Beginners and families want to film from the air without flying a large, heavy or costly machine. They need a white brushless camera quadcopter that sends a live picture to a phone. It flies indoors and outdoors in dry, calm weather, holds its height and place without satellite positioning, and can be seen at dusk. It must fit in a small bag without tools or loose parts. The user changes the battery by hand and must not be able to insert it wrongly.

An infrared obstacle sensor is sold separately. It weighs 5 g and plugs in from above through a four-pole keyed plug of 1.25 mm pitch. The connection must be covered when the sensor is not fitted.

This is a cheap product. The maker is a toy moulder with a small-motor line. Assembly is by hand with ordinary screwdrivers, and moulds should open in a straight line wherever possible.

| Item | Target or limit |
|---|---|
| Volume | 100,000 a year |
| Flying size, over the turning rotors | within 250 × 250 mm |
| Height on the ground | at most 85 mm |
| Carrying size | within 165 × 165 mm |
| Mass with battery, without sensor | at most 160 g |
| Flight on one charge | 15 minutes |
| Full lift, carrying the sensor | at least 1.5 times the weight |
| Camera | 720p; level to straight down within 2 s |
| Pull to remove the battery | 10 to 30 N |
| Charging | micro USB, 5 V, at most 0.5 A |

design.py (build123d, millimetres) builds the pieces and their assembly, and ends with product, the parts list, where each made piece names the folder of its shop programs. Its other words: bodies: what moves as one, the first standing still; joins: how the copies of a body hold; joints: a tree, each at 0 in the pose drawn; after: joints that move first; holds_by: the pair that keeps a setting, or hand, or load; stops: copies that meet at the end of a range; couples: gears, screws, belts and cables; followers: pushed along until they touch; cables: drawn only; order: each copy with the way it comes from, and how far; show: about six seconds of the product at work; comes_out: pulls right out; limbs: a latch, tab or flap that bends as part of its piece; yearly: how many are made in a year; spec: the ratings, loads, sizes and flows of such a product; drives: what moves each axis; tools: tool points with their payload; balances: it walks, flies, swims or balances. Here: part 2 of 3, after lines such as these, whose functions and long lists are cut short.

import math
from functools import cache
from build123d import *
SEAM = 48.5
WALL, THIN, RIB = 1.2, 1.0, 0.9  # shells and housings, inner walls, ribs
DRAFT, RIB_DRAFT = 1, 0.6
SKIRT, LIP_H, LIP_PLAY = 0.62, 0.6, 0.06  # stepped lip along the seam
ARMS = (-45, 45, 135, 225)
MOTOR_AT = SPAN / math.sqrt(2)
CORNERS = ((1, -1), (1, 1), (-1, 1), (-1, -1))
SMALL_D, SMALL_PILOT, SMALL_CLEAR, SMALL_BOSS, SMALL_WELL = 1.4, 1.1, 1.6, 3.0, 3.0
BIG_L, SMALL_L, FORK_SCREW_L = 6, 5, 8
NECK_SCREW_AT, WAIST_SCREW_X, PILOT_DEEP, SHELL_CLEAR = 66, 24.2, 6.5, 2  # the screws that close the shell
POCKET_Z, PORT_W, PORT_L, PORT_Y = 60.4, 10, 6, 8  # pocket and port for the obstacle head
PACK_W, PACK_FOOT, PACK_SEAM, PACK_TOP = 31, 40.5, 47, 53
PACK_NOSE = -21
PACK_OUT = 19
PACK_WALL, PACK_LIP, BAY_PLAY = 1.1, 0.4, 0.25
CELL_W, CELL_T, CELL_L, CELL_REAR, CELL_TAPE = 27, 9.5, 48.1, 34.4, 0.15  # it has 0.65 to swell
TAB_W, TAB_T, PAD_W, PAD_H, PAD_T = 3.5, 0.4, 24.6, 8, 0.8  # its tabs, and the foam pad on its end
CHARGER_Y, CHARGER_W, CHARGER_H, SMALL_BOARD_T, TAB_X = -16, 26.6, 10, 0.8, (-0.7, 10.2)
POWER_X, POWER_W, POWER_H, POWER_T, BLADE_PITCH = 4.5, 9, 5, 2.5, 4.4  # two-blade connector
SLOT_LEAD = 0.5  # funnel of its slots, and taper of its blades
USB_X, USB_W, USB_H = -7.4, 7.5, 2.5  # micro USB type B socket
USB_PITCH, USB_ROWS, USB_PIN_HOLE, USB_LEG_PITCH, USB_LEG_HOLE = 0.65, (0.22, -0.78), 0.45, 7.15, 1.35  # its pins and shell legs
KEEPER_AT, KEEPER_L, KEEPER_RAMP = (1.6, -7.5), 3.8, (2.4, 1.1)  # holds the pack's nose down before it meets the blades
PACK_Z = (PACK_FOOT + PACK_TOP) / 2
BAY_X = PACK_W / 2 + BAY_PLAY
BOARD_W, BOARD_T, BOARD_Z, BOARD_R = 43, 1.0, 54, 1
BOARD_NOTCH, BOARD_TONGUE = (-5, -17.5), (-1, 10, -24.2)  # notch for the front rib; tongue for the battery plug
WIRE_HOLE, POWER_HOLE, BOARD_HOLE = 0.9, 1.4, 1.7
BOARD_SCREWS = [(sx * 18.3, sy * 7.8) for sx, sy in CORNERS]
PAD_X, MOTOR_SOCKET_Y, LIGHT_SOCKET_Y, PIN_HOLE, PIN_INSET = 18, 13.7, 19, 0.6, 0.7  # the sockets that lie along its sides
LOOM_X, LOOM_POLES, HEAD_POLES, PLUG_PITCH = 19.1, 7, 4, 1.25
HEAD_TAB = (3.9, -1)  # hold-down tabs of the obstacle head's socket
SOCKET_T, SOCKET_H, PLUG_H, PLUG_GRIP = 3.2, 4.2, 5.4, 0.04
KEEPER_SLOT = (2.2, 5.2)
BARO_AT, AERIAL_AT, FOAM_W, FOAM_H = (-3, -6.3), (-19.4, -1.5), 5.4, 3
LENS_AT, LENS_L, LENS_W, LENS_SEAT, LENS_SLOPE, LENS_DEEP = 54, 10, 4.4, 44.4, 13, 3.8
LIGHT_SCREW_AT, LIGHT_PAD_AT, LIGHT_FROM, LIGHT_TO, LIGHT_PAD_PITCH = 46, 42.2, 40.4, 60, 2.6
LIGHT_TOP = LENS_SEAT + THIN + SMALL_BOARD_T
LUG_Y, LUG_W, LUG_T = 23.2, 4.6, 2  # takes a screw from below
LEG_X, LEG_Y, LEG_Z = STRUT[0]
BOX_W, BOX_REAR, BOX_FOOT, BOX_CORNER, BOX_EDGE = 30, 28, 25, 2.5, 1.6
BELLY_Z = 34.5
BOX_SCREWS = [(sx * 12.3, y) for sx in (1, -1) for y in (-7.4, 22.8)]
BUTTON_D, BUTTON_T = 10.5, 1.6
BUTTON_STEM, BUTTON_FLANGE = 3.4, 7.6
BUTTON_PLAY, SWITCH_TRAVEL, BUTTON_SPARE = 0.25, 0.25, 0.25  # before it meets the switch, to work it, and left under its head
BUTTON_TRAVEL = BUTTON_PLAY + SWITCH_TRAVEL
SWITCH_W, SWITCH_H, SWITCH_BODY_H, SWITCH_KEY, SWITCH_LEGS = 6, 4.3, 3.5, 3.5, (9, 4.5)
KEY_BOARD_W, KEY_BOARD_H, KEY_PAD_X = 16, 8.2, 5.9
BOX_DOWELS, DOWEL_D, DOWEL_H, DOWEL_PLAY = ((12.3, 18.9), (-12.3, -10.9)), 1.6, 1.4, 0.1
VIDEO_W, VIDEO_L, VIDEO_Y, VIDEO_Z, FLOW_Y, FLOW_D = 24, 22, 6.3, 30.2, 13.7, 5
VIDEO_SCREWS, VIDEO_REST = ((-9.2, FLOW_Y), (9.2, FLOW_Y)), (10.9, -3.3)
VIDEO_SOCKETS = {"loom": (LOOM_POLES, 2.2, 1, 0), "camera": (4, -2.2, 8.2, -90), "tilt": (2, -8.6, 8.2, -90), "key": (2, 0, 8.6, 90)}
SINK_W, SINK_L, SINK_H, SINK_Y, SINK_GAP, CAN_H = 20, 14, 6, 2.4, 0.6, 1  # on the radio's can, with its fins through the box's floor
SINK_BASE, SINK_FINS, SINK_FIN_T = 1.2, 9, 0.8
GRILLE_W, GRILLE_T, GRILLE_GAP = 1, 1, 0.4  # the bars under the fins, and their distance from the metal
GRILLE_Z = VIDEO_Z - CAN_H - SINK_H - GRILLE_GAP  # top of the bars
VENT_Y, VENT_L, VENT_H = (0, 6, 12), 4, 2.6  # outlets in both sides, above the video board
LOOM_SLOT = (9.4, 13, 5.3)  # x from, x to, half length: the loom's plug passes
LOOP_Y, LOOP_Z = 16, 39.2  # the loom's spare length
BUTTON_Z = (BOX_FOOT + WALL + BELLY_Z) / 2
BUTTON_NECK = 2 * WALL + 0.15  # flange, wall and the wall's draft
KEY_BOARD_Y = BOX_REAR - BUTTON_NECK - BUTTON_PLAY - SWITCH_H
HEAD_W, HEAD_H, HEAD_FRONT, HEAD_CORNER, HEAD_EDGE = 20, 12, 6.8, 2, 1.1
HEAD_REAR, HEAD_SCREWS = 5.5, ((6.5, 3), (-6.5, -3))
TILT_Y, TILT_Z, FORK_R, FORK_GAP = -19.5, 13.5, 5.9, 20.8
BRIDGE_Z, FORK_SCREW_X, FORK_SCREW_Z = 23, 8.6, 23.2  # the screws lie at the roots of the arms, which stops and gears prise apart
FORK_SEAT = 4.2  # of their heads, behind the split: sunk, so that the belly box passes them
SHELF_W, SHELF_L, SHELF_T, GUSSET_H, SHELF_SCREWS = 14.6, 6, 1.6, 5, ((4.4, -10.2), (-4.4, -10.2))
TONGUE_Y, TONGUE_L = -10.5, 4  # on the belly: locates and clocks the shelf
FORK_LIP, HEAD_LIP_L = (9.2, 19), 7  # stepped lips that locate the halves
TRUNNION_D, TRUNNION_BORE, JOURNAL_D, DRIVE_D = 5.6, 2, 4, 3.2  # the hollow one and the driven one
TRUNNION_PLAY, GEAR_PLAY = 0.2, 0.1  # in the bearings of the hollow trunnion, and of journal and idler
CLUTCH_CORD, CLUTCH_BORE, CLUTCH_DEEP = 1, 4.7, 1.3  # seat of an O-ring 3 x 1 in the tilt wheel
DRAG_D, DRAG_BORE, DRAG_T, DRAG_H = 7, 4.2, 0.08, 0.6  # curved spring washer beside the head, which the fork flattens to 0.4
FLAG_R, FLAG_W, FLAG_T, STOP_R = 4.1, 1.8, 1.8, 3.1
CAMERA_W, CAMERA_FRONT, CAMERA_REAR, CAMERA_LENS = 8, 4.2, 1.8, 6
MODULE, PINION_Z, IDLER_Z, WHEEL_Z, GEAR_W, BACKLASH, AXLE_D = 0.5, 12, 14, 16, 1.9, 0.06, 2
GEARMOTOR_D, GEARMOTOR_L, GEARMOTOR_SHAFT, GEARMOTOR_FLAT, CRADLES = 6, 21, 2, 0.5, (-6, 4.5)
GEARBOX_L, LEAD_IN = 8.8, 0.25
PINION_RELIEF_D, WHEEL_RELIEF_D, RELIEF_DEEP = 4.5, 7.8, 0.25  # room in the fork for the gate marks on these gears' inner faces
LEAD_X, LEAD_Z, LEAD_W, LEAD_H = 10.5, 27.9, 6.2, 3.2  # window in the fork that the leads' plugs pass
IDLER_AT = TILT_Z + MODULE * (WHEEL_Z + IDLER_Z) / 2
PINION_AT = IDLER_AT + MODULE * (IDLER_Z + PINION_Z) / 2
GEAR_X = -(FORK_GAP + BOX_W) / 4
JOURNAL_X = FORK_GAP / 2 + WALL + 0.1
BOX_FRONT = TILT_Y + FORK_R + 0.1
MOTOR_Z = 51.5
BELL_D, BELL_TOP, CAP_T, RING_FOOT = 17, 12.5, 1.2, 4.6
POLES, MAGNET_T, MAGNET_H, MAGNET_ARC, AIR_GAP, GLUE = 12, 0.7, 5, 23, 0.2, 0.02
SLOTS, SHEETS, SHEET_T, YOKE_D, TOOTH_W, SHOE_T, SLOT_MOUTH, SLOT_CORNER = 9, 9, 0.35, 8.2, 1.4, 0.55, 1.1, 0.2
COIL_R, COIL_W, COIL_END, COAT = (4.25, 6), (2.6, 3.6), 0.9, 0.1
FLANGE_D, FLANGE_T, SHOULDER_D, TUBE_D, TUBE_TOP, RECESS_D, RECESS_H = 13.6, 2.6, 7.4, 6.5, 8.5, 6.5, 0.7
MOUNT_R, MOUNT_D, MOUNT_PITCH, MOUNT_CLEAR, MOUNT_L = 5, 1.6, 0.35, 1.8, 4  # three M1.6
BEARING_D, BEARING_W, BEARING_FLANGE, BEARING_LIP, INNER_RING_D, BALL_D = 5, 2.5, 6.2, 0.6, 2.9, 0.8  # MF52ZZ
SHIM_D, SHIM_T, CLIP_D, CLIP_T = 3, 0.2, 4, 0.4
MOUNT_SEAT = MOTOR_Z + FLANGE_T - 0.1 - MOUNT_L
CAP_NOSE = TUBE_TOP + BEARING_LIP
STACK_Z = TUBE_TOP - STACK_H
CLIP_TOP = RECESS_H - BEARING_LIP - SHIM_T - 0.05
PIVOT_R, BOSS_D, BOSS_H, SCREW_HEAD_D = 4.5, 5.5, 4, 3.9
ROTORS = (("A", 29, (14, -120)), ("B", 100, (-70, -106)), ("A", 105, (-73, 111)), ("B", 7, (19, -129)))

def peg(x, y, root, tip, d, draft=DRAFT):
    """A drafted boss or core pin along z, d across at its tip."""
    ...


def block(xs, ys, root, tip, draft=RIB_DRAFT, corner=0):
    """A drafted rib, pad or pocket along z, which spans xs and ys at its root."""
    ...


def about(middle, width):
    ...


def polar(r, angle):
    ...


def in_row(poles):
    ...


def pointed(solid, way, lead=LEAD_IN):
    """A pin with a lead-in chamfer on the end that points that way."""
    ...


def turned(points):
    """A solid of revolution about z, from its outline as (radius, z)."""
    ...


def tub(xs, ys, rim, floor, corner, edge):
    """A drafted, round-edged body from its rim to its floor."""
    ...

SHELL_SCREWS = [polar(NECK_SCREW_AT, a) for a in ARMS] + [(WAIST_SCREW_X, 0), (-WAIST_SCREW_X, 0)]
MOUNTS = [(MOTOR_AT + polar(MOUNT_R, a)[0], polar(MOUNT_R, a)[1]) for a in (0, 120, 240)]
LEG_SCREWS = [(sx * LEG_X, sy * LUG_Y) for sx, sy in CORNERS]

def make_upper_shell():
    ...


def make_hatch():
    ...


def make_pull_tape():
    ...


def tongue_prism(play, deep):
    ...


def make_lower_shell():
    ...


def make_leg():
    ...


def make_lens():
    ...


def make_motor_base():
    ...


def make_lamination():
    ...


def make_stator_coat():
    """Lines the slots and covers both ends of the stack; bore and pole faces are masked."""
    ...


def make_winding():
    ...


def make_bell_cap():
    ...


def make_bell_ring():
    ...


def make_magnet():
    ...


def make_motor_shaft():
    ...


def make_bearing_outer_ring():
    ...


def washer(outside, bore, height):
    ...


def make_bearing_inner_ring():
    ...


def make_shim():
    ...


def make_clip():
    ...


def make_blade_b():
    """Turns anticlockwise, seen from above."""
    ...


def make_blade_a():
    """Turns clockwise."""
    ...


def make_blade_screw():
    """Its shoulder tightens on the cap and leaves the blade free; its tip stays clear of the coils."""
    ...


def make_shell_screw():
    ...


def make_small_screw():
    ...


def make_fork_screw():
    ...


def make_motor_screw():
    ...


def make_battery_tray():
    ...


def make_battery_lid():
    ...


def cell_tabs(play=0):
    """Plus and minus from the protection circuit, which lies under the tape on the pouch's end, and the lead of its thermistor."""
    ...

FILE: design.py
def make_cell():
    front, foot = CELL_REAR - CELL_L, PACK_FOOT + PACK_WALL + CELL_TAPE
    with BuildPart() as cell:
        add(block(about(0, CELL_W), (front, CELL_REAR), foot, foot + CELL_T, 0))
        fillet(cell.edges(), 2.6)
        add(cell_tabs())
    return cell.part


def make_cell_pad():
    """Keeps the connector's pins off the pouch."""
    front = CELL_REAR - CELL_L
    with BuildPart() as pad:
        add(block(about(0, PAD_W), (front - PAD_T, front), *about(PACK_Z, PAD_H), 0))
        add(cell_tabs(0.2), mode=Mode.SUBTRACT)
    return pad.part


def make_cell_tape():
    return block(about(0, CELL_W - 8), (CELL_REAR - CELL_L + 5, CELL_REAR - 5), PACK_FOOT + PACK_WALL, PACK_FOOT + PACK_WALL + CELL_TAPE, 0)


def bare_board(outline, thickness, holes):
    with BuildPart() as board:
        extrude(outline, amount=thickness, dir=(0, 0, 1))
        for x, y, d in holes:
            with Locations((x, y, thickness)):
                Hole(d / 2)
    return board.part


def plain_outline(xs, ys):
    with BuildSketch() as outline:
        with Locations((sum(xs) / 2, sum(ys) / 2)):
            RectangleRounded(xs[1] - xs[0], ys[1] - ys[0], BOARD_R)
    return outline.face()


def charge_board_outline():
    return plain_outline(about(0, CHARGER_W), about(0, CHARGER_H))


def make_charge_board():
    return bare_board(charge_board_outline(), SMALL_BOARD_T, [*[(x, 0, POWER_HOLE) for x, _ in POWER_PINS], *USB_HOLES])


POWER_PINS = [(x, PACK_NOSE - 0.05 - POWER_T / 2) for x in about(POWER_X, BLADE_PITCH)]
USB_HOLES = [*[(USB_X + (k - 2) * USB_PITCH, USB_ROWS[k % 2], USB_PIN_HOLE) for k in range(5)], *[(x, 0, USB_LEG_HOLE) for x in about(USB_X, USB_LEG_PITCH)]]


def make_battery_socket():
    with BuildPart() as socket:
        add(block(about(POWER_X, POWER_W), (PACK_NOSE, CHARGER_Y), *about(PACK_Z, POWER_H), 0))
        add([block(about(x, 0.6), (PACK_NOSE, CHARGER_Y - 0.6), *about(PACK_Z, 3.4), 0) for x, _ in POWER_PINS], mode=Mode.SUBTRACT)
        with BuildSketch(Plane.XZ.offset(-PACK_NOSE)):
            with Locations(*[(x, PACK_Z) for x, _ in POWER_PINS]):
                Rectangle(0.6 + 2 * SLOT_LEAD, 3.4 + 2 * SLOT_LEAD)
        extrude(amount=2 * SLOT_LEAD, dir=(0, 1, 0), taper=30, mode=Mode.SUBTRACT)
        add([Solid.make_cylinder(POWER_HOLE / 2 - 0.1, SMALL_BOARD_T + 0.5, Plane((x, CHARGER_Y, PACK_Z), z_dir=(0, 1, 0))) for x, _ in POWER_PINS])
    return socket.part


def make_battery_plug():
    y = POWER_PINS[0][1]
    with BuildPart() as plug:
        add(block(about(POWER_X, POWER_W), about(y, POWER_T), PACK_Z - POWER_H / 2, BOARD_Z, 0))
        blades = [block(about(x, 0.55), (y, CHARGER_Y - 1), *about(PACK_Z, 3), 0) for x, _ in POWER_PINS]
        add([blade.chamfer(SLOT_LEAD, None, blade.edges().filter_by(Axis.X).group_by(Axis.Y)[-1]) for blade in blades])
        add([peg(x, y, BOARD_Z, BOARD_Z + BOARD_T + 0.5, POWER_HOLE - 0.2, 0) for x, y in POWER_PINS])
    return plug.part


def make_usb_socket():
    with BuildPart() as socket:
        with BuildSketch(Plane.XZ.offset(-CHARGER_Y)):
            with Locations((USB_X, PACK_Z)):
                RectangleRounded(USB_W, USB_H, 0.6)
        extrude(amount=CHARGER_Y - PACK_NOSE)
        add(block(about(USB_X, 6.9), (PACK_NOSE, PACK_NOSE + 3.5), *about(PACK_Z, 1.85), 0), mode=Mode.SUBTRACT)
        add(block(about(USB_X, 5), (PACK_NOSE + 0.6, PACK_NOSE + 3.5), PACK_Z, PACK_Z + 0.6, 0))
        # five pins and two shell legs, all soldered through the board
        add([Solid.make_cylinder(0.35 * d, SMALL_BOARD_T + 0.4, Plane((x, CHARGER_Y, PACK_Z + z), z_dir=(0, 1, 0))) for x, z, d in USB_HOLES])
    return socket.part


def main_board_outline():
    half, (left, right, front), (notch_x, notch_y) = BOARD_W / 2, BOARD_TONGUE, BOARD_NOTCH
    with BuildSketch() as outline:
        Polygon((half, half), (-half, half), (-half, -half), (notch_x, -half), (notch_x, notch_y), (left, notch_y), (left, front), (right, front),
                (right, -half), (half, -half), align=None)
        fillet(outline.vertices(), BOARD_R)
    return outline.face()


def make_main_board():
    pins = [(sx * PAD_X, sy * y + step) for sx, sy in CORNERS for y, poles in ((MOTOR_SOCKET_Y, 3), (LIGHT_SOCKET_Y, 2)) for step in in_row(poles)]
    holes = [*[(*at, BOARD_HOLE) for at in BOARD_SCREWS], *[(*at, PIN_HOLE) for at in pins], *[(*at, POWER_HOLE) for at in POWER_PINS], (*AERIAL_AT, WIRE_HOLE)]
    with BuildPart() as board:
        add(bare_board(main_board_outline(), BOARD_T, holes))
        with BuildSketch():
            with Locations(KEEPER_AT):
                SlotOverall(KEEPER_SLOT[1], KEEPER_SLOT[0], rotation=90)
        extrude(amount=BOARD_T, mode=Mode.SUBTRACT)
    return board.part


def light_board_outline():
    return plain_outline((LIGHT_FROM - LENS_AT, LIGHT_TO - LENS_AT), about(0, LENS_W + 2 * THIN))


def make_light_board():
    return bare_board(light_board_outline(), SMALL_BOARD_T, [(LIGHT_SCREW_AT - LENS_AT, 0, BOARD_HOLE), *[(LIGHT_PAD_AT - LENS_AT, y, WIRE_HOLE) for y in about(0, LIGHT_PAD_PITCH)]])


def key_board_outline():
    return plain_outline(about(0, KEY_BOARD_W), about(0, KEY_BOARD_H))


def make_key_board():
    return bare_board(key_board_outline(), SMALL_BOARD_T, [(s * KEY_PAD_X, 0, WIRE_HOLE) for s in (1, -1)])


def socket_body(poles):
    """An upright keyed socket of 1.25 pitch, standing on z = 0."""
    long = (poles - 1) * PLUG_PITCH + 3
    with BuildPart() as socket:
        add(block(about(0, long), about(0, SOCKET_T), 0, SOCKET_H, 0))
        add([block(about(0, long - 1), about(0, SOCKET_T - 1), 1, SOCKET_H, 0), block(about(0, 2), (0, SOCKET_T), 2, SOCKET_H, 0)], mode=Mode.SUBTRACT)
    return socket.part


def lying(x, y, z, facing):
    """Lays a socket on a board at z, with its key upward and its mouth facing that way."""
    return Pos(x, y, z) * Rot(0, 0, facing) * Plane(origin=(0, 0, SOCKET_T / 2), x_dir=(0, 1, 0), z_dir=(1, 0, 0)).location


def side_socket(poles):
    """A side-entry socket, whose pins go through the board that it lies on."""
    with BuildPart() as socket:
        add(socket_body(poles))
        add([Solid.make_cylinder(PIN_HOLE / 2 - 0.1, BOARD_T + 0.5, Plane((x, -SOCKET_T / 2, PIN_INSET), z_dir=(0, -1, 0))) for x in in_row(poles)])
    return socket.part


def plug_body(poles):
    with BuildPart() as plug:
        add(block(about(0, (poles - 1) * PLUG_PITCH + 2), about(0, SOCKET_T - 1 + PLUG_GRIP), 1, PLUG_H, 0))
        add(block(about(0, 1.8), (0, SOCKET_T / 2), 2.2, PLUG_H, 0))
    return plug.part


def make_head_socket():
    with BuildPart() as socket:
        add(socket_body(HEAD_POLES))
        add([block(about(s * HEAD_TAB[0], 1.1), about(HEAD_TAB[1], 1.2), 0, 0.3, 0) for s in (1, -1)])
    return socket.part


def make_loom_socket():
    return socket_body(LOOM_POLES)


def make_motor_socket():
    return side_socket(3)


def make_light_socket():
    return side_socket(2)


def make_loom_plug():
    return plug_body(LOOM_POLES)


def make_camera_plug():
    return plug_body(VIDEO_SOCKETS["camera"][0])


def make_motor_plug():
    return plug_body(3)


def make_small_plug():
    return plug_body(2)


def make_barometer_foam():
    with BuildPart() as foam:
        add(block(about(0, FOAM_W), about(0, FOAM_W), 0, FOAM_H, 0))
        add(block(about(0, FOAM_W - 2), about(0, FOAM_W - 2), 0, FOAM_H - 1.1, 0), mode=Mode.SUBTRACT)
    return foam.part


def box_body(inset):
    return tub(about(0, BOX_W - 2 * inset), (BOX_FRONT - 5, BOX_REAR - inset), BELLY_Z, BOX_FOOT + inset, BOX_CORNER - inset, BOX_EDGE - inset)


def box_wells(grow=0):
    return [peg(x, y, BOX_FOOT, BELLY_Z - WALL + grow, SMALL_WELL + 2 * grow, RIB_DRAFT) for x, y in BOX_SCREWS]


def box_opening():
    """The fork closes the box's front."""
    return block(about(0, 2 * BOX_W), (BOX_FRONT - 10, BOX_FRONT), BELLY_Z, BOX_FOOT, -RIB_DRAFT)


def box_vents():
    """Notches in the rim, through which warm air leaves."""
    return [block((s * (BOX_W / 2 - 2 * WALL), s * (BOX_W / 2 + 1)), about(y, VENT_L), BELLY_Z, BELLY_Z - VENT_H, DRAFT) for s in (1, -1) for y in VENT_Y]


def sink_grille():
    """A bar under each fin and a wall on each side, which a hand meets before the metal; the ends slope out of the flow camera's view."""
    root, foot, last = BOX_FOOT + WALL / 2, GRILLE_Z - GRILLE_T, (SINK_FINS - 1) / 2
    ys, pitch = about(SINK_Y, SINK_L + 2 * (SINK_GAP + RIB)), (SINK_W - SINK_FIN_T) / (SINK_FINS - 1)
    bars = [block(about((k - last) * pitch, GRILLE_W), ys, root, foot - 1) for k in range(1, SINK_FINS - 1)]
    sides = [block((s * (last * pitch - GRILLE_W / 2), s * (SINK_W / 2 + SINK_GAP + RIB)), ys, root, foot - 1, RIB_DRAFT, 0.4) for s in (1, -1)]
    slopes = block(about(0, BOX_W), about(SINK_Y, SINK_L + 2 * RIB), foot, BELLY_Z, -45)
    return [bar & slopes for bar in (*bars, *sides)]


def button_notch():
    r = BUTTON_STEM / 2 + 0.15
    with BuildPart() as notch:
        with BuildSketch(Plane.XZ.offset(-BOX_REAR)):
            with Locations((0, BUTTON_Z)):
                Circle(r)
            Polygon((r, BUTTON_Z), (r + 0.1, BELLY_Z), (-r - 0.1, BELLY_Z), (-r, BUTTON_Z), align=None)
        extrude(amount=1.5 * WALL, both=True)
    return notch.part


@cache
def make_belly_box():
    low, slot_top = BOX_FOOT + WALL / 2, BUTTON_Z + 1.5
    back = KEY_BOARD_Y - SMALL_BOARD_T
    with BuildPart() as inside:
        add([peg(x, y, low, BELLY_Z, SMALL_WELL + 2 * RIB, RIB_DRAFT) for x, y in BOX_SCREWS])
        add([peg(x, y, low, VIDEO_Z, SMALL_BOSS) for x, y in VIDEO_SCREWS])
        add([block((s * VIDEO_REST[0], s * BOX_W / 2), about(VIDEO_REST[1], WALL), low, VIDEO_Z) for s in (1, -1)])
        add([peg(x, y, low, BELLY_Z, DOWEL_D + 2 * RIB, RIB_DRAFT) for x, y in BOX_DOWELS])
        # slots for the key board, and a rib behind the switch
        add([block((s * (KEY_BOARD_W / 2 - 0.9), s * BOX_W / 2), (back - WALL - 0.1, KEY_BOARD_Y + WALL + 0.1), low, slot_top) for s in (1, -1)])
        add(block(about(0, 5), (back - WALL - 0.1, back), low, slot_top))
        add(box_body(WALL / 2), mode=Mode.INTERSECT)
    with BuildPart() as box:
        add(box_body(0))
        add(box_body(WALL), mode=Mode.SUBTRACT)
        add(inside.part)
        add(sink_grille())
        add(block(about(0, KEY_BOARD_W + 0.1), (back - 0.03, KEY_BOARD_Y + 0.03), BOX_FOOT + WALL, BELLY_Z, -RIB_DRAFT), mode=Mode.SUBTRACT)
        add([box_opening(), button_notch(), *box_vents()], mode=Mode.SUBTRACT)
        # windows for heat sink and flow camera, holes for screws and dowels
        add([block(about(0, SINK_W + 2 * SINK_GAP), about(SINK_Y, SINK_L + 2 * SINK_GAP), BOX_FOOT + WALL, GRILLE_Z, RIB_DRAFT, SINK_GAP),
             peg(0, FLOW_Y, BOX_FOOT, low + WALL, FLOW_D + 0.4, 0)], mode=Mode.SUBTRACT)
        add([*box_wells(), *[peg(x, y, BOX_FOOT, BELLY_Z, SMALL_CLEAR, 0) for x, y in BOX_SCREWS], *[peg(x, y, VIDEO_Z, BOX_FOOT, SMALL_PILOT, 0) for x, y in VIDEO_SCREWS],
             *[peg(x, y, BELLY_Z, BELLY_Z - 3 * DOWEL_D, DOWEL_D + DOWEL_PLAY, 0) for x, y in BOX_DOWELS]], mode=Mode.SUBTRACT)
    return box.part


def make_power_button():
    """Along z from the face that presses the switch."""
    neck, r = BUTTON_NECK + BUTTON_TRAVEL + BUTTON_SPARE, BUTTON_D / 2
    with BuildPart() as button:
        with BuildSketch(Plane.XZ):
            with BuildLine():
                Polyline((0, neck + BUTTON_T), (0, 0), (1, 0), (BUTTON_FLANGE / 2, 0.05), (BUTTON_FLANGE / 2, WALL), (BUTTON_STEM / 2, WALL + 0.04),
                         (BUTTON_STEM / 2, neck - 0.06), (r, neck), (r, neck + BUTTON_T - 0.7))
                RadiusArc((r, neck + BUTTON_T - 0.7), (r - 0.4, neck + BUTTON_T - 0.3), -0.45)
                RadiusArc((r - 0.4, neck + BUTTON_T - 0.3), (0, neck + BUTTON_T), -50)
            make_face()
        revolve(axis=Axis.Z)
    return button.part


def make_switch_body():
    with BuildPart() as body:
        add(block(about(0, SWITCH_W), about(0, SWITCH_W), 0, SWITCH_BODY_H, 0))
        add(peg(0, 0, SWITCH_BODY_H, SWITCH_BODY_H - 1.05, SWITCH_KEY + 0.2, 0), mode=Mode.SUBTRACT)
        add([block(about(0, SWITCH_LEGS[0]), about(y, 0.7), 0, 0.3, 0) for y in about(0, SWITCH_LEGS[1])])
    return body.part


def make_switch_key():
    return peg(0, 0, SWITCH_BODY_H - 0.8, SWITCH_H, SWITCH_KEY, 0)


def video_socket(name):
    _, x, y, facing = VIDEO_SOCKETS[name]
    return lying(x, y, VIDEO_Z + SMALL_BOARD_T, facing)


def make_video_board():
    top = VIDEO_Z + SMALL_BOARD_T
    with BuildPart() as module:
        add(block(about(0, VIDEO_W), about(VIDEO_Y, VIDEO_L), VIDEO_Z, top, 0, BOARD_R))
        add([peg(x, y, VIDEO_Z, top, BOARD_HOLE, 0) for x, y in VIDEO_SCREWS], mode=Mode.SUBTRACT)
        add(block(about(0, SINK_W - 2), about(SINK_Y, SINK_L - 1), VIDEO_Z, VIDEO_Z - CAN_H, 0))  # the can over radio and encoder
        add([video_socket(name) * socket_body(poles) for name, (poles, *_) in VIDEO_SOCKETS.items()])
    return module.part


def make_heat_sink():
    with BuildPart() as sink:
        with BuildSketch(Plane.XZ):
            Rectangle(SINK_W, SINK_BASE, align=(Align.CENTER, Align.MAX))
            with GridLocations((SINK_W - SINK_FIN_T) / (SINK_FINS - 1), 0, SINK_FINS, 1):
                Rectangle(SINK_FIN_T, SINK_H, align=(Align.CENTER, Align.MAX))
        extrude(amount=SINK_L / 2, both=True)
    return sink.part


def make_flow_camera():
    with BuildPart() as camera:
        add(block(about(0, FLOW_D + 1.5), about(FLOW_Y, FLOW_D + 1.5), VIDEO_Z, VIDEO_Z - 3, 0))
        add(peg(0, FLOW_Y, VIDEO_Z - 3, BOX_FOOT + 0.3, FLOW_D, 0))
    return camera.part


def shaft_along_x(xs, y, d):
    return Solid.make_cylinder(d / 2, abs(xs[1] - xs[0]), Plane.YZ.offset(min(xs))).translate((0, y, 0))


def fork_body(side, inset):
    """Half the fork, on its split face: y is the height above the floor, z points ahead; the half lies ahead (1) or astern (-1) of the face."""
    radius, deep = FORK_R - inset, side * (FORK_R + 1)
    with BuildPart() as body:
        with BuildSketch(Plane.YZ):
            with Locations((TILT_Z, 0)):
                Circle(radius)
                Rectangle(BELLY_Z - TILT_Z + inset, 2 * radius, align=(Align.MIN, Align.CENTER))
        extrude(amount=BOX_W, both=True)
        add(block(about(0, BOX_W - 2 * inset), (0, 2 * BELLY_Z), 0, deep), mode=Mode.INTERSECT)
        if not inset:
            cheeks = body.faces().sort_by(Axis.X)
            fillet([e for f in (cheeks[0], cheeks[-1]) for e in f.edges() if abs(e.center().Z) > 0.1 and e.center().Y < BELLY_Z - 0.1], 0.8)
        add(block(about(0, FORK_GAP + 2 * inset), (0, BRIDGE_Z + inset), 0, deep, -RIB_DRAFT), mode=Mode.SUBTRACT)
    return body.part


def fork_bearings():
    """The bores for the trunnions and the idler's axle."""
    return [*[shaft_along_x((s, s * (FORK_GAP / 2 + 1.25 * WALL)), TILT_Z, d) for s, d in ((1, TRUNNION_D + TRUNNION_PLAY), (-1, JOURNAL_D + GEAR_PLAY))],
            shaft_along_x((-BOX_W / 2 - 1, 0.5 - FORK_GAP / 2), IDLER_AT, AXLE_D + GEAR_PLAY)]


def lip(xs, ys, play):
    """A tapered lip on the inner half of a wall's split face, or with play the step that takes it."""
    grown = lambda span: (min(span) - play, max(span) + play)
    return block(grown(xs), grown(ys), 0, LIP_H + play, 5)


def under_skirt(s, outside, play):
    """A lip's span across its wall; the step for it is open inward."""
    return s * (outside - WALL - (0.2 if play else 0)), s * (outside - SKIRT)


def fork_lips(play=0):
    return [lip(under_skirt(s, BOX_W / 2, play), FORK_LIP, play) for s in (1, -1)]


def fork_boss(s, side):
    """A screw boss in the corner of bridge and arm, between the head's sweep and the motor: its outer and its inner part."""
    r, middle = SMALL_CLEAR / 2 + RIB, BRIDGE_Z + WALL / 2
    outer = block((s * (FORK_SCREW_X - r), s * BOX_W), (FORK_SCREW_Z - r, BELLY_Z), 0, FORK_R if side > 0 else -FORK_SEAT, RIB_DRAFT, r)
    return [outer & block(about(0, FORK_GAP + WALL), (0, middle), 0, side * FORK_R, 0),
            block((CRADLES[s > 0], s * (FORK_GAP + WALL) / 2), (middle, FORK_SCREW_Z + r), side * (FORK_R - WALL / 2), 0)]


def at_fork_screws(root, tip, d, draft=RIB_DRAFT):
    return [peg(s * FORK_SCREW_X, FORK_SCREW_Z, root, tip, d, draft) for s in (1, -1)]


def fork_pilots():
    return at_fork_screws(0, FORK_SCREW_L - FORK_SEAT + 0.6, SMALL_PILOT, 0)


def fork_wells():
    return [*at_fork_screws(-FORK_R, -FORK_SEAT, SMALL_WELL), *at_fork_screws(-FORK_SEAT, 0, SMALL_CLEAR)]

def fork_half(side):
    floor, inner = side * (FORK_R - WALL / 2), FORK_GAP / 2
    arm = (inner + WALL / 2, BOX_W / 2 - WALL / 2)
    with BuildPart() as half:
        add(fork_body(side, 0))
        add(fork_body(side, WALL), mode=Mode.SUBTRACT)
        # bulkhead of the gear case, cradles for the motor, screw bosses
        add(block((-inner - WALL - 0.05, -inner + 0.05), (BRIDGE_Z + WALL / 2, BELLY_Z - 0.3), floor, 0))
        add([block(about(x, WALL + 0.1), (BRIDGE_Z + WALL / 2, PINION_AT + GEARMOTOR_D / 2 + 1.2), floor, 0) for x in CRADLES])
        add([*fork_boss(1, side), *fork_boss(-1, side)])
        if side > 0:  # the stops that the head's flag meets, level and straight down
            add(block(arm, (TILT_Z - FORK_R + WALL / 2, TILT_Z - STOP_R), 0, FORK_R / 2, 0) & fork_body(side, WALL / 2))
            add(block(arm, (TILT_Z - FORK_R + WALL, TILT_Z - STOP_R), FORK_R / 2, floor, 0) & fork_body(side, WALL / 2))
        else:
            add(block(arm, (TILT_Z + FLAG_T, TILT_Z + FLAG_T + WALL), floor, -STOP_R, 0))
        add([*fork_bearings(), shaft_along_x((-inner - 1.5 * WALL, 0), PINION_AT, PINION_RELIEF_D),
             shaft_along_x((GEAR_X, RELIEF_DEEP - inner - WALL), TILT_Z, WHEEL_RELIEF_D),
             shaft_along_x((-inner + 0.1, inner + WALL), PINION_AT, GEARMOTOR_D + 0.06)], mode=Mode.SUBTRACT)
    return half.part


@cache
def make_fork_front():
    with BuildPart() as half:
        add(fork_half(1))
        add([*fork_lips(LIP_PLAY / 2), *fork_pilots()], mode=Mode.SUBTRACT)
    return half.part


def shelf_pins():
    """The shelf's holes for two screws and the belly's tongue."""
    holes = [*[peg(x, y, BELLY_Z, BELLY_Z - SHELF_T - 0.5, SMALL_CLEAR, 0) for x, y in SHELF_SCREWS], tongue_prism(DOWEL_PLAY, SHELF_T + 0.5)]
    return [hole.translate((0, -TILT_Y, 0)).rotate(Axis.X, -90) for hole in holes]


@cache
def make_fork_rear():
    under, back = BELLY_Z - SHELF_T - 0.03, -FORK_R - SHELF_L
    with BuildPart() as shelf:  # it is screwed to the belly, and has a gusset on each side
        with BuildSketch(Plane.YZ):
            Polygon((BELLY_Z, -FORK_R), (under - GUSSET_H, -FORK_R), (under, back), (BELLY_Z, back), align=None)
        extrude(amount=SHELF_W, both=True)
        add(block(about(0, SHELF_W), (0, 2 * BELLY_Z), -FORK_R, back), mode=Mode.INTERSECT)
        add(block(about(0, SHELF_W - 2 * WALL), (0, under), -FORK_R, back, -RIB_DRAFT), mode=Mode.SUBTRACT)
    with BuildPart() as half:
        add(fork_half(-1))
        add([shelf.part, *fork_lips()])
        add([cover & fork_body(-1, WALL / 2) for cover in at_fork_screws(-FORK_R, THIN - FORK_SEAT, SMALL_WELL + 2 * RIB)])  # over the wells
        add([*shelf_pins(), *fork_wells(), block(about(LEAD_X, LEAD_W), about(LEAD_Z, LEAD_H), -FORK_R, WALL - FORK_R, 0, 0.4)], mode=Mode.SUBTRACT)
    return half.part


def head_body(deep, inset):
    return tub(about(0, HEAD_W - 2 * inset), about(0, HEAD_H - 2 * inset), 0, deep - math.copysign(inset, deep), HEAD_CORNER - inset, max(HEAD_EDGE - inset, 0.3))


def trunnion(s, play=0):
    """A collar and a journal; the drag washer on the driven side presses the other collar on the fork."""
    journal, collar = (TRUNNION_D, FORK_GAP / 2 - 0.02) if s > 0 else (JOURNAL_D, HEAD_W / 2)
    return [shaft_along_x((s * (HEAD_W / 2 - WALL - play), s * x), 0, d + play) for x, d in ((collar, journal + 1.6), (JOURNAL_X, journal))]


def head_lips(play=0):
    return [lip(about(0, HEAD_LIP_L), under_skirt(s, HEAD_H / 2, play), play) for s in (1, -1)]


def head_half(deep):
    """Half the camera head with half of the hollow trunnion, about the tilt axis x; z points ahead."""
    with BuildPart() as pins:
        add(trunnion(1))
        split(bisect_by=Plane.XY, keep=Keep.TOP if deep > 0 else Keep.BOTTOM)
    with BuildPart() as half:
        add(head_body(deep, 0))
        add(head_body(deep, WALL), mode=Mode.SUBTRACT)
        add(pins.part)
    return half.part


def corner_bosses(deep, d):
    """Screw bosses, d across, that fill two corners of the head."""
    out = lambda at: (at - math.copysign(d / 2, at), math.copysign(HEAD_W, at))
    return [block(out(x), out(y), 0, deep, -RIB_DRAFT, d / 2) & head_body(deep, WALL / 2) for x, y in HEAD_SCREWS]


def lead_way():
    return shaft_along_x((CAMERA_W / 2, BOX_W / 2), 0, TRUNNION_BORE)


@cache
def make_camera_front():
    floor = HEAD_FRONT - WALL / 2
    with BuildPart() as half:
        add(head_half(HEAD_FRONT))
        add([*trunnion(-1), pointed(shaft_along_x((-JOURNAL_X, GEAR_X - GEAR_W / 2), 0, DRIVE_D), (-1, 0, 0))])
        add(head_lips(LIP_PLAY / 2), mode=Mode.SUBTRACT)
        # seat and side ribs for the module, screw bosses
        add(peg(0, 0, floor, CAMERA_FRONT, CAMERA_LENS + 2))
        add([block((s * CAMERA_W / 2, s * (CAMERA_W / 2 + WALL)), (-s * 1.5, -s * (HEAD_H - WALL) / 2), floor, 2) for s in (1, -1)])
        add(corner_bosses(HEAD_FRONT, SMALL_BOSS))
        add([peg(0, 0, HEAD_FRONT, CAMERA_FRONT, CAMERA_LENS + 0.15, 0), lead_way(), *[peg(x, y, 0, SMALL_L - 0.4, SMALL_PILOT, 0) for x, y in HEAD_SCREWS]], mode=Mode.SUBTRACT)
    return half.part


def head_wells(grow=0):
    return [peg(x, y, -HEAD_REAR, grow - WALL, SMALL_WELL + 2 * grow, RIB_DRAFT) for x, y in HEAD_SCREWS]


@cache
def make_camera_rear():
    floor = WALL / 2 - HEAD_REAR
    with BuildPart() as half:
        add(head_half(-HEAD_REAR))
        add([*corner_bosses(-HEAD_REAR, SMALL_WELL + 2 * RIB), *head_lips()])
        add(block(about(0, CAMERA_W - 2), about(0, WALL), floor, -CAMERA_REAR))  # presses on the module
        # the flag that meets the fork's stops
        add(shaft_along_x((JOURNAL_X, JOURNAL_X + FLAG_W), 0, TRUNNION_D) & block((0, BOX_W), (0, -FLAG_R), 0, -FLAG_R, 0))
        add(block((JOURNAL_X, JOURNAL_X + FLAG_W), (-TRUNNION_BORE / 2, -FLAG_R), 0, -FLAG_T, 0))
        add([*head_wells(), lead_way(), trunnion(-1, 0.1)[0], *[peg(x, y, -HEAD_REAR, 0, SMALL_CLEAR, 0) for x, y in HEAD_SCREWS]], mode=Mode.SUBTRACT)
    return half.part


def make_camera_module():
    front = HEAD_FRONT - 0.15
    with BuildPart() as module:
        add(block(about(0, CAMERA_W), about(0, CAMERA_W), -CAMERA_REAR, CAMERA_FRONT, 0))
        add(turned([(0, CAMERA_FRONT), (CAMERA_LENS / 2, CAMERA_FRONT), (CAMERA_LENS / 2, front), (CAMERA_LENS / 2 - 0.6, front), (1.1, front - 0.7), (0, front - 0.4)]))
    return module.part


def spur_gear(teeth):
    """Involute teeth of 20 degrees, centred on z = 0, a tooth on +x."""
    pitch, pressure = MODULE * teeth / 2, math.radians(20)
    base, root, tip = pitch * math.cos(pressure), pitch - 1.25 * MODULE, pitch + 0.9 * MODULE
    involute = lambda a: math.tan(a) - a
    half = lambda r: math.degrees((math.pi * MODULE - BACKLASH) / (4 * pitch) + involute(pressure) - involute(math.acos(min(1, base / r))))
    with BuildSketch() as tooth:
        with BuildLine():
            ThreePointArc(*[polar(r, half(r)) for r in (base, (base + tip) / 2, tip)])
            Line(polar(tip, half(tip)), (polar(tip, half(tip))[0], 0))
            Polyline(polar(base, half(base)), polar(root - 0.1, half(base)), (root - 0.3, 0))
            mirror(about=Plane.XZ)
        make_face()
    with BuildPart() as gear:
        with BuildSketch():
            Circle(root)
            with PolarLocations(0, teeth):
                add(tooth.sketch)
        extrude(amount=GEAR_W / 2, both=True)
    return gear.part


def motor_shaft_section(grow=0):
    with BuildSketch() as section:
        Circle(GEARMOTOR_SHAFT / 2 + grow)
        with Locations((GEARMOTOR_SHAFT - GEARMOTOR_FLAT + grow, 0)):
            Rectangle(GEARMOTOR_SHAFT, GEARMOTOR_SHAFT, mode=Mode.SUBTRACT)
    return section.face()


def make_pinion():
    with BuildPart() as gear:
        add(spur_gear(PINION_Z))
        extrude(motor_shaft_section(-0.02), amount=GEAR_W, both=True, mode=Mode.SUBTRACT)
        loft([motor_shaft_section(grow - 0.02).translate((0, 0, GEAR_W / 2 - LEAD_IN + grow)) for grow in (0, LEAD_IN)], mode=Mode.SUBTRACT)
    return gear.part


def make_idler():
    with BuildPart() as gear:
        add(spur_gear(IDLER_Z))
        Cylinder(AXLE_D / 2, (BOX_W - FORK_GAP) / 2 - 0.2)
    return gear.part


def make_tilt_wheel():
    """It is centred on the head's stub, and drives it through the O-ring in its bore."""
    face, seat, pilot = GEAR_W / 2, CLUTCH_BORE / 2, (DRIVE_D + GEAR_PLAY) / 2
    with BuildPart() as gear:
        add(spur_gear(WHEEL_Z))
        add(turned([(0, -face), (pilot, -face), (pilot, face - CLUTCH_DEEP), (seat, face - CLUTCH_DEEP), (seat, face - LEAD_IN), (seat + LEAD_IN / 2, face), (0, face)]),
            mode=Mode.SUBTRACT)
    return gear.part


def make_clutch_ring():
    """Squeezed by a quarter between stub and wheel, it slips at about 0.016 N m: a quarter of what the teeth bear."""
    with BuildPart() as ring:
        Torus((DRIVE_D + CLUTCH_BORE) / 4, CLUTCH_CORD / 2)
    return ring.part


def make_drag_washer():
    """Its 1.3 N give 0.002 N m of friction, which keeps the head from moving in the gears' play."""
    with BuildPart() as blank:
        add(washer(DRAG_D, DRAG_BORE, DRAG_H))
    with BuildPart() as spring:
        with BuildSketch(Plane.XZ):
            with BuildLine():
                under = ThreePointArc((-DRAG_D / 2 - 0.1, 0), (0, DRAG_H - DRAG_T - 0.01), (DRAG_D / 2 + 0.1, 0))
                over = ThreePointArc((-DRAG_D / 2 - 0.1, DRAG_T), (0, DRAG_H - 0.01), (DRAG_D / 2 + 0.1, DRAG_T))
                Line(under @ 0, over @ 0)
                Line(under @ 1, over @ 1)
            make_face()
        extrude(amount=DRAG_D, both=True)
        add(blank.part, mode=Mode.INTERSECT)
    return spring.part


GEARMOTOR_FACE = -FORK_GAP / 2 + 0.1 - GEAR_X  # from the pinion's middle


def make_tilt_motor():
    r, face = GEARMOTOR_D / 2, GEARMOTOR_FACE
    return turned([(GEARMOTOR_SHAFT / 2 + 0.02, face), (r, face), (r, face + GEARBOX_L), (r - 0.15, face + GEARBOX_L + 0.2), (r, face + GEARBOX_L + 0.4), (r, face + GEARMOTOR_L - 0.3),
                   (r - 0.3, face + GEARMOTOR_L), (0, face + GEARMOTOR_L), (0, face + 2), (GEARMOTOR_SHAFT / 2 + 0.02, face + 2)])


def make_tilt_motor_shaft():
    with BuildPart() as shaft:
        extrude(motor_shaft_section(), amount=GEAR_W / 2, both=True)
        add(peg(0, 0, GEAR_W / 2, GEARMOTOR_FACE + 2, GEARMOTOR_SHAFT, 0))
    return shaft.part


# Where things stand
HOME = Location((0, 0, 0))
DOWN = Rot(180, 0, 0)  # a screw that is driven upward
AHEAD = Rot(90, 0, 0)  # z to the nose, y up
ACROSS = Rot(0, 90, 0)  # z along the tilt axis
ARM = [Rot(0, 0, a) for a in ARMS]
STATOR = [arm * Pos(MOTOR_AT, 0, MOTOR_Z) for arm in ARM]
BELL = [Pos(*polar(MOTOR_AT, a), MOTOR_Z) * Rot(0, 0, rotor[1]) for a, rotor in zip(ARMS, ROTORS)]
PIVOTS = [(bell * Rot(0, 0, 180 * k) * Pos(PIVOT_R, 0, BELL_TOP), rotor[0], rotor[2][k]) for bell, rotor in zip(BELL, ROTORS) for k in (0, 1)]
BEARINGS = [Pos(0, 0, RECESS_H - BEARING_LIP), Pos(0, 0, CAP_NOSE) * DOWN]
PACK = Pos(0, PACK_OUT, 0)
FORK = Pos(0, TILT_Y, 0) * AHEAD
HEAD = Pos(0, TILT_Y, TILT_Z) * AHEAD
KEY = Pos(0, KEY_BOARD_Y, BUTTON_Z) * Rot(-90, 0, 0)
LOOM = Pos(LOOM_X, 0, BOARD_Z) * Rot(0, 0, 90) * DOWN
PINION = Pos(GEAR_X, TILT_Y, PINION_AT) * ACROSS
WHEEL = Pos(GEAR_X, TILT_Y, TILT_Z) * ACROSS
BOARD_TOP = BOARD_Z + BOARD_T
MOTOR_SOCKETS, LIGHT_SOCKETS = ([lying(sx * (PAD_X - PIN_INSET), sy * y, BOARD_TOP, 90 - 90 * sx) for sx, sy in CORNERS] for y in (MOTOR_SOCKET_Y, LIGHT_SOCKET_Y))

if __name__ == "__main__":
    leg, lens, light_board = make_leg(), make_lens(), make_light_board()
    base, lamination, winding = make_motor_base(), make_lamination(), make_winding()
    cap, ring, magnet, shaft, shim, clip = make_bell_cap(), make_bell_ring(), make_magnet(), make_motor_shaft(), make_shim(), make_clip()
    outer_ring, inner_ring = make_bearing_outer_ring(), make_bearing_inner_ring()
    blade_screw, motor_screw, shell_screw = make_blade_screw(), make_motor_screw(), make_shell_screw()
    small_screw, fork_screw, coat = make_small_screw(), make_fork_screw(), make_stator_coat()
    motor_socket, light_socket = make_motor_socket(), make_light_socket()
    loom_plug, motor_plug, small_plug = make_loom_plug(), make_motor_plug(), make_small_plug()
    assembly = Compound(children=[
        HOME * make_lower_shell(),  # Lower shell-1
        HOME * make_upper_shell(),  # Upper shell-1
        HOME * make_hatch(),  # Hatch-1
        HOME * make_pull_tape(),  # Pull tape-1
        *[Rot(0, 0, a) * leg for a in (0, 180)],  # Leg
        *[Pos(x, y, SEAM - WALL) * DOWN * shell_screw for x, y in SHELL_SCREWS],  # Shell screw
        *[Pos(x, y, LEG_Z - LUG_T) * DOWN * shell_screw for x, y in LEG_SCREWS],  # Shell screw
        *[arm * lens for arm in ARM],  # Lens
        *[arm * Pos(LENS_AT, 0, LIGHT_TOP) * DOWN * light_board for arm in ARM],  # Light board
        *[at * base for at in STATOR],  # Motor base
        *[at * Pos(0, 0, STACK_Z + k * SHEET_T) * lamination for at in STATOR for k in range(SHEETS)],  # Lamination
        *[at * coat for at in STATOR],  # Stator coat
        *[at * winding for at in STATOR],  # Winding
        *[at * seat * outer_ring for at in STATOR for seat in BEARINGS],  # Bearing outer ring
        *[at * seat * inner_ring for at in BELL for seat in BEARINGS],  # Bearing inner ring
        *[at * shaft for at in BELL],  # Motor shaft
        *[at * cap for at in BELL],  # Bell cap
        *[at * ring for at in BELL],  # Bell ring
        *[at * Rot(0, 0, 360 / POLES * k) * magnet for at in BELL for k in range(POLES)],  # Magnet
        *[at * Pos(0, 0, CLIP_TOP) * shim for at in BELL],  # Shim
        *[at * Pos(0, 0, CLIP_TOP - CLIP_T) * clip for at in BELL],  # Clip
        *[arm * Pos(x, y, MOUNT_SEAT) * DOWN * motor_screw for arm in ARM for x, y in MOUNTS],  # Motor screw
        *[at * Pos(0, 0, 0.05) * Rot(0, 0, fold) * make_blade_a() for at, hand, fold in PIVOTS if hand == "A"],  # Blade A
        *[at * Pos(0, 0, 0.05) * Rot(0, 0, fold) * make_blade_b() for at, hand, fold in PIVOTS if hand == "B"],  # Blade B
        *[at * blade_screw for at, _, _ in PIVOTS],  # Blade screw
        Pos(0, 0, BOARD_Z) * make_main_board(),  # Main board-1
        HOME * make_battery_plug(),  # Battery plug-1
        Pos(0, PORT_Y, BOARD_TOP) * make_head_socket(),  # Obstacle head socket-1
        LOOM * make_loom_socket(),  # Loom socket-1
        *[at * motor_socket for at in MOTOR_SOCKETS],  # Motor socket
        *[at * light_socket for at in LIGHT_SOCKETS],  # Light socket
        *[at * loom_plug for at in (LOOM, video_socket("loom"))],  # Loom plug
        *[at * motor_plug for at in MOTOR_SOCKETS],  # Motor plug
        *[at * small_plug for at in (*LIGHT_SOCKETS, video_socket("tilt"), video_socket("key"))],  # Small plug
        video_socket("camera") * make_camera_plug(),  # Camera plug-1
        Pos(*BARO_AT, BOARD_TOP) * make_barometer_foam(),  # Barometer foam-1
        PACK * make_battery_tray(),  # Battery tray-1
        PACK * make_battery_lid(),  # Battery lid-1
        PACK * make_cell(),  # Cell-1
        PACK * make_cell_pad(),  # Cell pad-1
        PACK * make_cell_tape(),  # Cell tape-1
        PACK * Pos(0, CHARGER_Y + SMALL_BOARD_T, PACK_Z) * AHEAD * make_charge_board(),  # Charge board-1
        PACK * make_battery_socket(),  # Battery socket-1
        PACK * make_usb_socket(),  # USB socket-1
        HOME * make_belly_box(),  # Belly box-1
        HOME * make_video_board(),  # Video board-1
        Pos(0, SINK_Y, VIDEO_Z - CAN_H) * make_heat_sink(),  # Heat sink-1
        HOME * make_flow_camera(),  # Flow camera-1
        KEY * Pos(0, 0, -SMALL_BOARD_T) * make_key_board(),  # Key board-1
        KEY * make_switch_body(),  # Switch body-1
        KEY * make_switch_key(),  # Switch key-1
        KEY * Pos(0, 0, SWITCH_H + BUTTON_PLAY) * make_power_button(),  # Power button-1
        FORK * make_fork_front(),  # Fork front-1
        FORK * make_fork_rear(),  # Fork rear-1
        *[FORK * Pos(s * FORK_SCREW_X, FORK_SCREW_Z, -FORK_SEAT) * DOWN * fork_screw for s in (1, -1)],  # Fork screw
        HEAD * make_camera_front(),  # Camera front-1
        HEAD * make_camera_rear(),  # Camera rear-1
        HEAD * make_camera_module(),  # Camera module-1
        HEAD * Pos(-HEAD_W / 2, 0, 0) * Rot(0, -90, 0) * make_drag_washer(),  # Drag washer-1
        WHEEL * Pos(0, 0, (GEAR_W + CLUTCH_CORD) / 2 - CLUTCH_DEEP) * make_clutch_ring(),  # Clutch ring-1
        WHEEL * make_tilt_wheel(),  # Tilt wheel-1
        Pos(GEAR_X, TILT_Y, IDLER_AT) * ACROSS * Rot(0, 0, 180 / IDLER_Z) * make_idler(),  # Idler-1
        PINION * make_pinion(),  # Pinion-1
        PINION * make_tilt_motor(),  # Tilt motor-1
        PINION * make_tilt_motor_shaft(),  # Tilt motor shaft-1
        *[arm * Pos(LIGHT_SCREW_AT, 0, LIGHT_TOP) * small_screw for arm in ARM],  # Small screw
        *[Pos(x, y, BOARD_TOP) * small_screw for x, y in BOARD_SCREWS],  # Small screw
        *[Pos(x, y, BELLY_Z - WALL) * DOWN * small_screw for x, y in BOX_SCREWS],  # Small screw
        *[Pos(x, y, BELLY_Z - SHELF_T) * DOWN * small_screw for x, y in SHELF_SCREWS],  # Small screw
        *[Pos(x, y, VIDEO_Z + SMALL_BOARD_T) * small_screw for x, y in VIDEO_SCREWS],  # Small screw
        *[HEAD * Pos(x, y, -WALL) * DOWN * small_screw for x, y in HEAD_SCREWS],  # Small screw
    ])


def copies(name, first=1, last=None):
    return [f"{name}-{n}" for n in range(first, (last or first) + 1)]


def share(name, each, motor):
    """One motor's copies of a piece."""
    return copies(name, motor * each + 1, (motor + 1) * each)


def made(folder, material, finish):
    return {"folder": folder, "material": material, "finish": finish}


def bought(name, material, finish, grams, **more):
    return {"bought": name, "material": material, "finish": finish, "grams": grams, **more}


def thread(male, start, end):
    return {"male": male, "d": MOUNT_D, "pitch": MOUNT_PITCH, "from": list(start), "to": list(end)}


WHITE = "#f1f0f3 plastic"
UP, BELOW, NOSE, TAIL = [0, 0, 1], [0, 0, -1], [0, -1, 0], [0, 1, 0]
PLACES = ("front left", "rear left", "rear right", "front right")
ROTOR = [f"{place} rotor" for place in PLACES]
BLADES = [f"{place} blade {k}" for place in PLACES for k in (1, 2)]
BLADE_COPIES = [f"Blade {rotor[0]}-{motor // 2 * 2 + k}" for motor, rotor in enumerate(ROTORS) for k in (1, 2)]
FOLD_AHEAD, FOLD_BACK = 129, 130  # a blade swings so far before it meets its partner's boss
PACK_COPIES = ["Battery tray-1", "Battery lid-1", "Cell-1", "Cell pad-1", "Cell tape-1", "Charge board-1", "Battery socket-1", "USB socket-1"]
MOTORS = range(4)

# Rails: the cell gives 3.7 V, 4 A hovering, 9 A at full throttle and 11 A at most, through its protection, the charge board and the blade
#   connector to the main board, where only the bridges and their sleeping controllers stand on it (under 10 uA when off).
#   Behind the main switch: a regulator, 3.3 V 0.1 A, for processor, sensors and receiver; and a resettable fuse, 1.1 A, for all that leaves
#   the board on thin wires (video 0.4 A, lights 0.05 A, obstacle head 0.1 A).
#   USB 5 V charges the pack outside the aircraft with 0.44 A, while the cell's thermistor reads 0 to 45 C.
# Each rotor motor: its own controller and three half bridges on the main board, and three phase leads through the arm to a plug; no encoder or brake.
#   A shunt under the bridges ends each pulse at 2.5 A, also when the rotor is blocked; transistors bear 5 A, plugs and leads 3 A.
#   A pull-down holds each controller's throttle line at stop while the processor is off or in reset.
# Each arm light (12 mA): the light switch on the main board, two leads through the arm to a plug.
# Tilt motor (0.04 A running, 0.3 A stalled): the H bridge on the main board, the seven-way loom, the video board, then two leads with a plug.
# Camera: a lead through the hollow trunnion to a plug on the video board, which carries the flow camera and is fed through the loom.
# Power key: two leads to a plug on the video board, then the loom to the main switch, which the processor holds on until the key is pressed again.
# Obstacle head: the socket under the hatch.
# The emergency stop comes by radio and turns all bridges off; pulling the battery is the hard cut.


def cable(d, colour, *way):
    return {"d": d, "finish": f"{colour} rubber", "through": [[body, list(at), list(heading)] for body, at, heading in way]}


def in_arm(corner, d, colour, *way):
    """A lead laid in the rear left arm and mirrored into another; its points are along the arm, across it and up."""
    turn = lambda u, v, z: (corner[0] * (u - v) / math.sqrt(2), corner[1] * (u + v) / math.sqrt(2), z)
    return cable(d, colour, *[("frame", turn(*at), turn(*heading)) for at, heading in way])


def along_arm(x, y, z):
    return (x + y) / math.sqrt(2), (y - x) / math.sqrt(2), z


PLUG_X, PLUG_Z = PAD_X - PIN_INSET + PLUG_H, BOARD_TOP + SOCKET_T / 2


def phase_lead(corner, k, colour):
    pole, coil = MOTOR_SOCKET_Y + in_row(3)[k], MOTOR_Z + STACK_Z - COIL_END - 0.35
    return in_arm(corner, 0.8, colour,
                  ((MOTOR_AT - 5.2, 0.9 * (k - 1), coil), (-1, 0, -0.25)),
                  ((MOTOR_AT - 11, 0.9 * k - 1.7, SEAM + 4), (-1, -0.3, -0.55)),
                  ((NECK_SCREW_AT, 0.9 * k - 4.5, SEAM + 1.5), (-1, 0, 0)),
                  ((LIGHT_SCREW_AT, 1.2 * k - 6, SEAM + 1.5), (-1, -0.1, 0)),
                  (along_arm(PLUG_X + 5 - 0.7 * k, pole + 3.5, PLUG_Z - 2.4), along_arm(-0.6, -1, 0.55)),
                  (along_arm(PLUG_X, pole, PLUG_Z), along_arm(-1, 0, 0)))


def light_lead(corner, k, colour):
    across, pole = (k - 0.5) * LIGHT_PAD_PITCH, LIGHT_SOCKET_Y + in_row(2)[k]
    return in_arm(corner, 0.6, colour, ((LIGHT_PAD_AT, across, LIGHT_TOP), UP), ((LIGHT_PAD_AT - 2, across / 2 - 1, SEAM + 4), (-0.7, -0.3, 1)),
                  (along_arm(PLUG_X + 3.4 - 0.6 * k, pole + 2, PLUG_Z - 0.6), along_arm(-0.7, -1, 0.5)), (along_arm(PLUG_X, pole, PLUG_Z), along_arm(-1, 0, 0)))


def into_plug(name, across=0):
    """Where a lead enters its plug on the video board."""
    place = video_socket(name)
    end = (place * Pos(across, 0, PLUG_H)).position
    return "frame", end, ((place * Pos(across, 0, 0)).position - end).normalized()


def through_box(x, z):
    """From the window in the fork across the box's front and up on to the video board: slack for the box to be held 20 mm below the belly."""
    front = VIDEO_Y - VIDEO_L / 2
    return [("frame", (LEAD_X + x, TILT_Y + FORK_R - WALL / 2, LEAD_Z + z), (-0.3, 1, 0)), ("frame", (LEAD_X - 4, TONGUE_Y, LEAD_Z + z), (-1, 0.1, 0)),
            ("frame", (-3, TONGUE_Y + 0.5, LEAD_Z + z), (-1, 0.1, 0)), ("frame", (-6.6 - 1.2 * x, front - 2.6, VIDEO_Z + 0.8 + z / 2), (-0.15, 0.7, 0.7))]


ARM_MIDDLE = -GEAR_X
CABLES = [
    # All four motors have the same plug order, and so have all four lights
    *[phase_lead((sx, sy), k, colour) for sx, sy in CORNERS for k, colour in enumerate(("black", "red", "blue")[::sx * sy])],
    *[light_lead((sx, sy), k, colour) for sx, sy in CORNERS for k, colour in enumerate(("black", "red")[::sx * sy])],
    # The loom from the main board to the video board, with a loop under the battery that lets the box come off 20 mm; seven wires as one
    cable(0.8, "grey", ("frame", (LOOM_X, 0, BOARD_Z - PLUG_H), BELOW), ("frame", (LOOM_X, 0, PACK_FOOT + 2.5), BELOW), ("frame", (BAY_X + 1, 0, LOOP_Z), (-1, 0.3, -0.2)),
          ("frame", (LOOM_SLOT[0] + 5, 5, LOOP_Z), TAIL), ("frame", (LOOM_SLOT[0] + 2.5, LOOP_Y, LOOP_Z), (-1, 0, 0)), ("frame", (LOOM_SLOT[0], 6, LOOP_Z), NOSE),
          ("frame", (LOOM_SLOT[0] + 1.4, 1.4, BELLY_Z + 1.2), BELOW), into_plug("loom")),
    # The camera's four fine wires, which twist in the hollow trunnion; as one lead
    cable(0.8, "black", ("camera", (CAMERA_W / 2, TILT_Y, TILT_Z), (1, 0, 0)), ("frame", (FORK_GAP / 2, TILT_Y, TILT_Z), (1, 0, 0)),
          ("frame", (ARM_MIDDLE + 0.6, TILT_Y - 1.6, TILT_Z + 2.6), (0, -0.3, 1)), ("frame", (ARM_MIDDLE, TILT_Y - 1.2, BRIDGE_Z), (-0.1, 0.2, 1)),
          *through_box(0, -0.7), into_plug("camera")),
    # tilt motor
    *[cable(0.5, colour, ("frame", (GEAR_X + GEARMOTOR_FACE + GEARMOTOR_L, TILT_Y, PINION_AT + z), (1, 0, 0)),
            ("frame", (ARM_MIDDLE, TILT_Y + 2.2, PINION_AT + z + 0.2), TAIL), *through_box(x, z), into_plug("tilt", across))
      for x, z, across, colour in zip((0.8, 1.4), (0.2, 0.8), in_row(2)[::-1], ("red", "blue"))],
    # power key
    *[cable(0.5, "white", ("frame", (s * KEY_PAD_X, KEY_BOARD_Y - SMALL_BOARD_T, BUTTON_Z), NOSE),
            ("frame", (s * KEY_PAD_X * 0.6, VIDEO_Y + VIDEO_L / 2, VIDEO_Z + 2), (-s, -0.5, 0.4)), into_plug("key", -s * PLUG_PITCH / 2)) for s in (1, -1)],
    # quarter-wave aerials of the receiver and of the video link, open at their far ends
    cable(0.6, "grey", ("frame", (*AERIAL_AT, BOARD_TOP), UP), ("frame", (AERIAL_AT[0] + 0.6, AERIAL_AT[1] - 4.5, PLUG_Z + 2), (0.1, -1, 0.3)),
          ("frame", (-PAD_X, -MOTOR_SOCKET_Y, PLUG_Z + 2.4), NOSE), ("frame", (-BOARD_W / 2 - 2, -BOARD_W / 2 - 7, PLUG_Z + 0.6), (-0.6, -1, -0.3))),
    cable(0.6, "grey", ("frame", (1 - VIDEO_W / 2, VIDEO_Y, VIDEO_Z), BELOW), ("frame", (-VIDEO_W / 2 - 0.3, FLOW_Y - 2, BOX_FOOT + 2.2), TAIL),
          ("frame", (-VIDEO_W / 2 + 4, FLOW_Y + 4.2, BOX_FOOT + 2.2), (1, 0, 0)), ("frame", (KEY_PAD_X, FLOW_Y + 4.2, BOX_FOOT + 2.2), (1, 0, 0))),
]


def put(names, way=None, travel=20, **more):
    names = [names] if isinstance(names, str) else names
    return {"put": names, **({"from": way, "travel": travel} if way else {}), **more}


def motor_steps(m):
    """The sheets are stacked on a keyed mandrel, coated and wound; stator and bell are joined, and screwed into the pod."""
    n, opening = m + 1, [*polar(-1, ROTORS[m][1]), 0]
    lower, upper = zip(share("Bearing outer ring", 2, m), share("Bearing inner ring", 2, m))
    # The finished bell is balanced with a dab of epoxy, which is left out
    bell = [put(f"Bell cap-{n}"), put(f"Motor shaft-{n}", UP, 15), put(f"Bell ring-{n}", BELOW), put(share("Magnet", POLES, m), BELOW)]
    first, *sheets = share("Lamination", SHEETS, m)
    stack = [put(first), *[put(sheet, UP, 5) for sheet in sheets], put(f"Stator coat-{n}", in_place="poured"), put(f"Winding-{n}", in_place="wound")]
    motor = [put(f"Motor base-{n}"), put(f"@stack {n}", UP, 6),
             put(list(lower), BELOW, 4), put(list(upper), UP, 4), put(f"@bell {n}", UP), put(f"Shim-{n}", BELOW, 3), put(f"Clip-{n}", opening, 4)]
    return [group(f"bell {n}", *bell), group(f"stack {n}", *stack), group(f"motor {n}", *motor), put(f"@motor {n}", UP, 10), put(share("Motor screw", 3, m), BELOW)]


def group(name, *steps):
    return {"group": name, "steps": list(steps)}
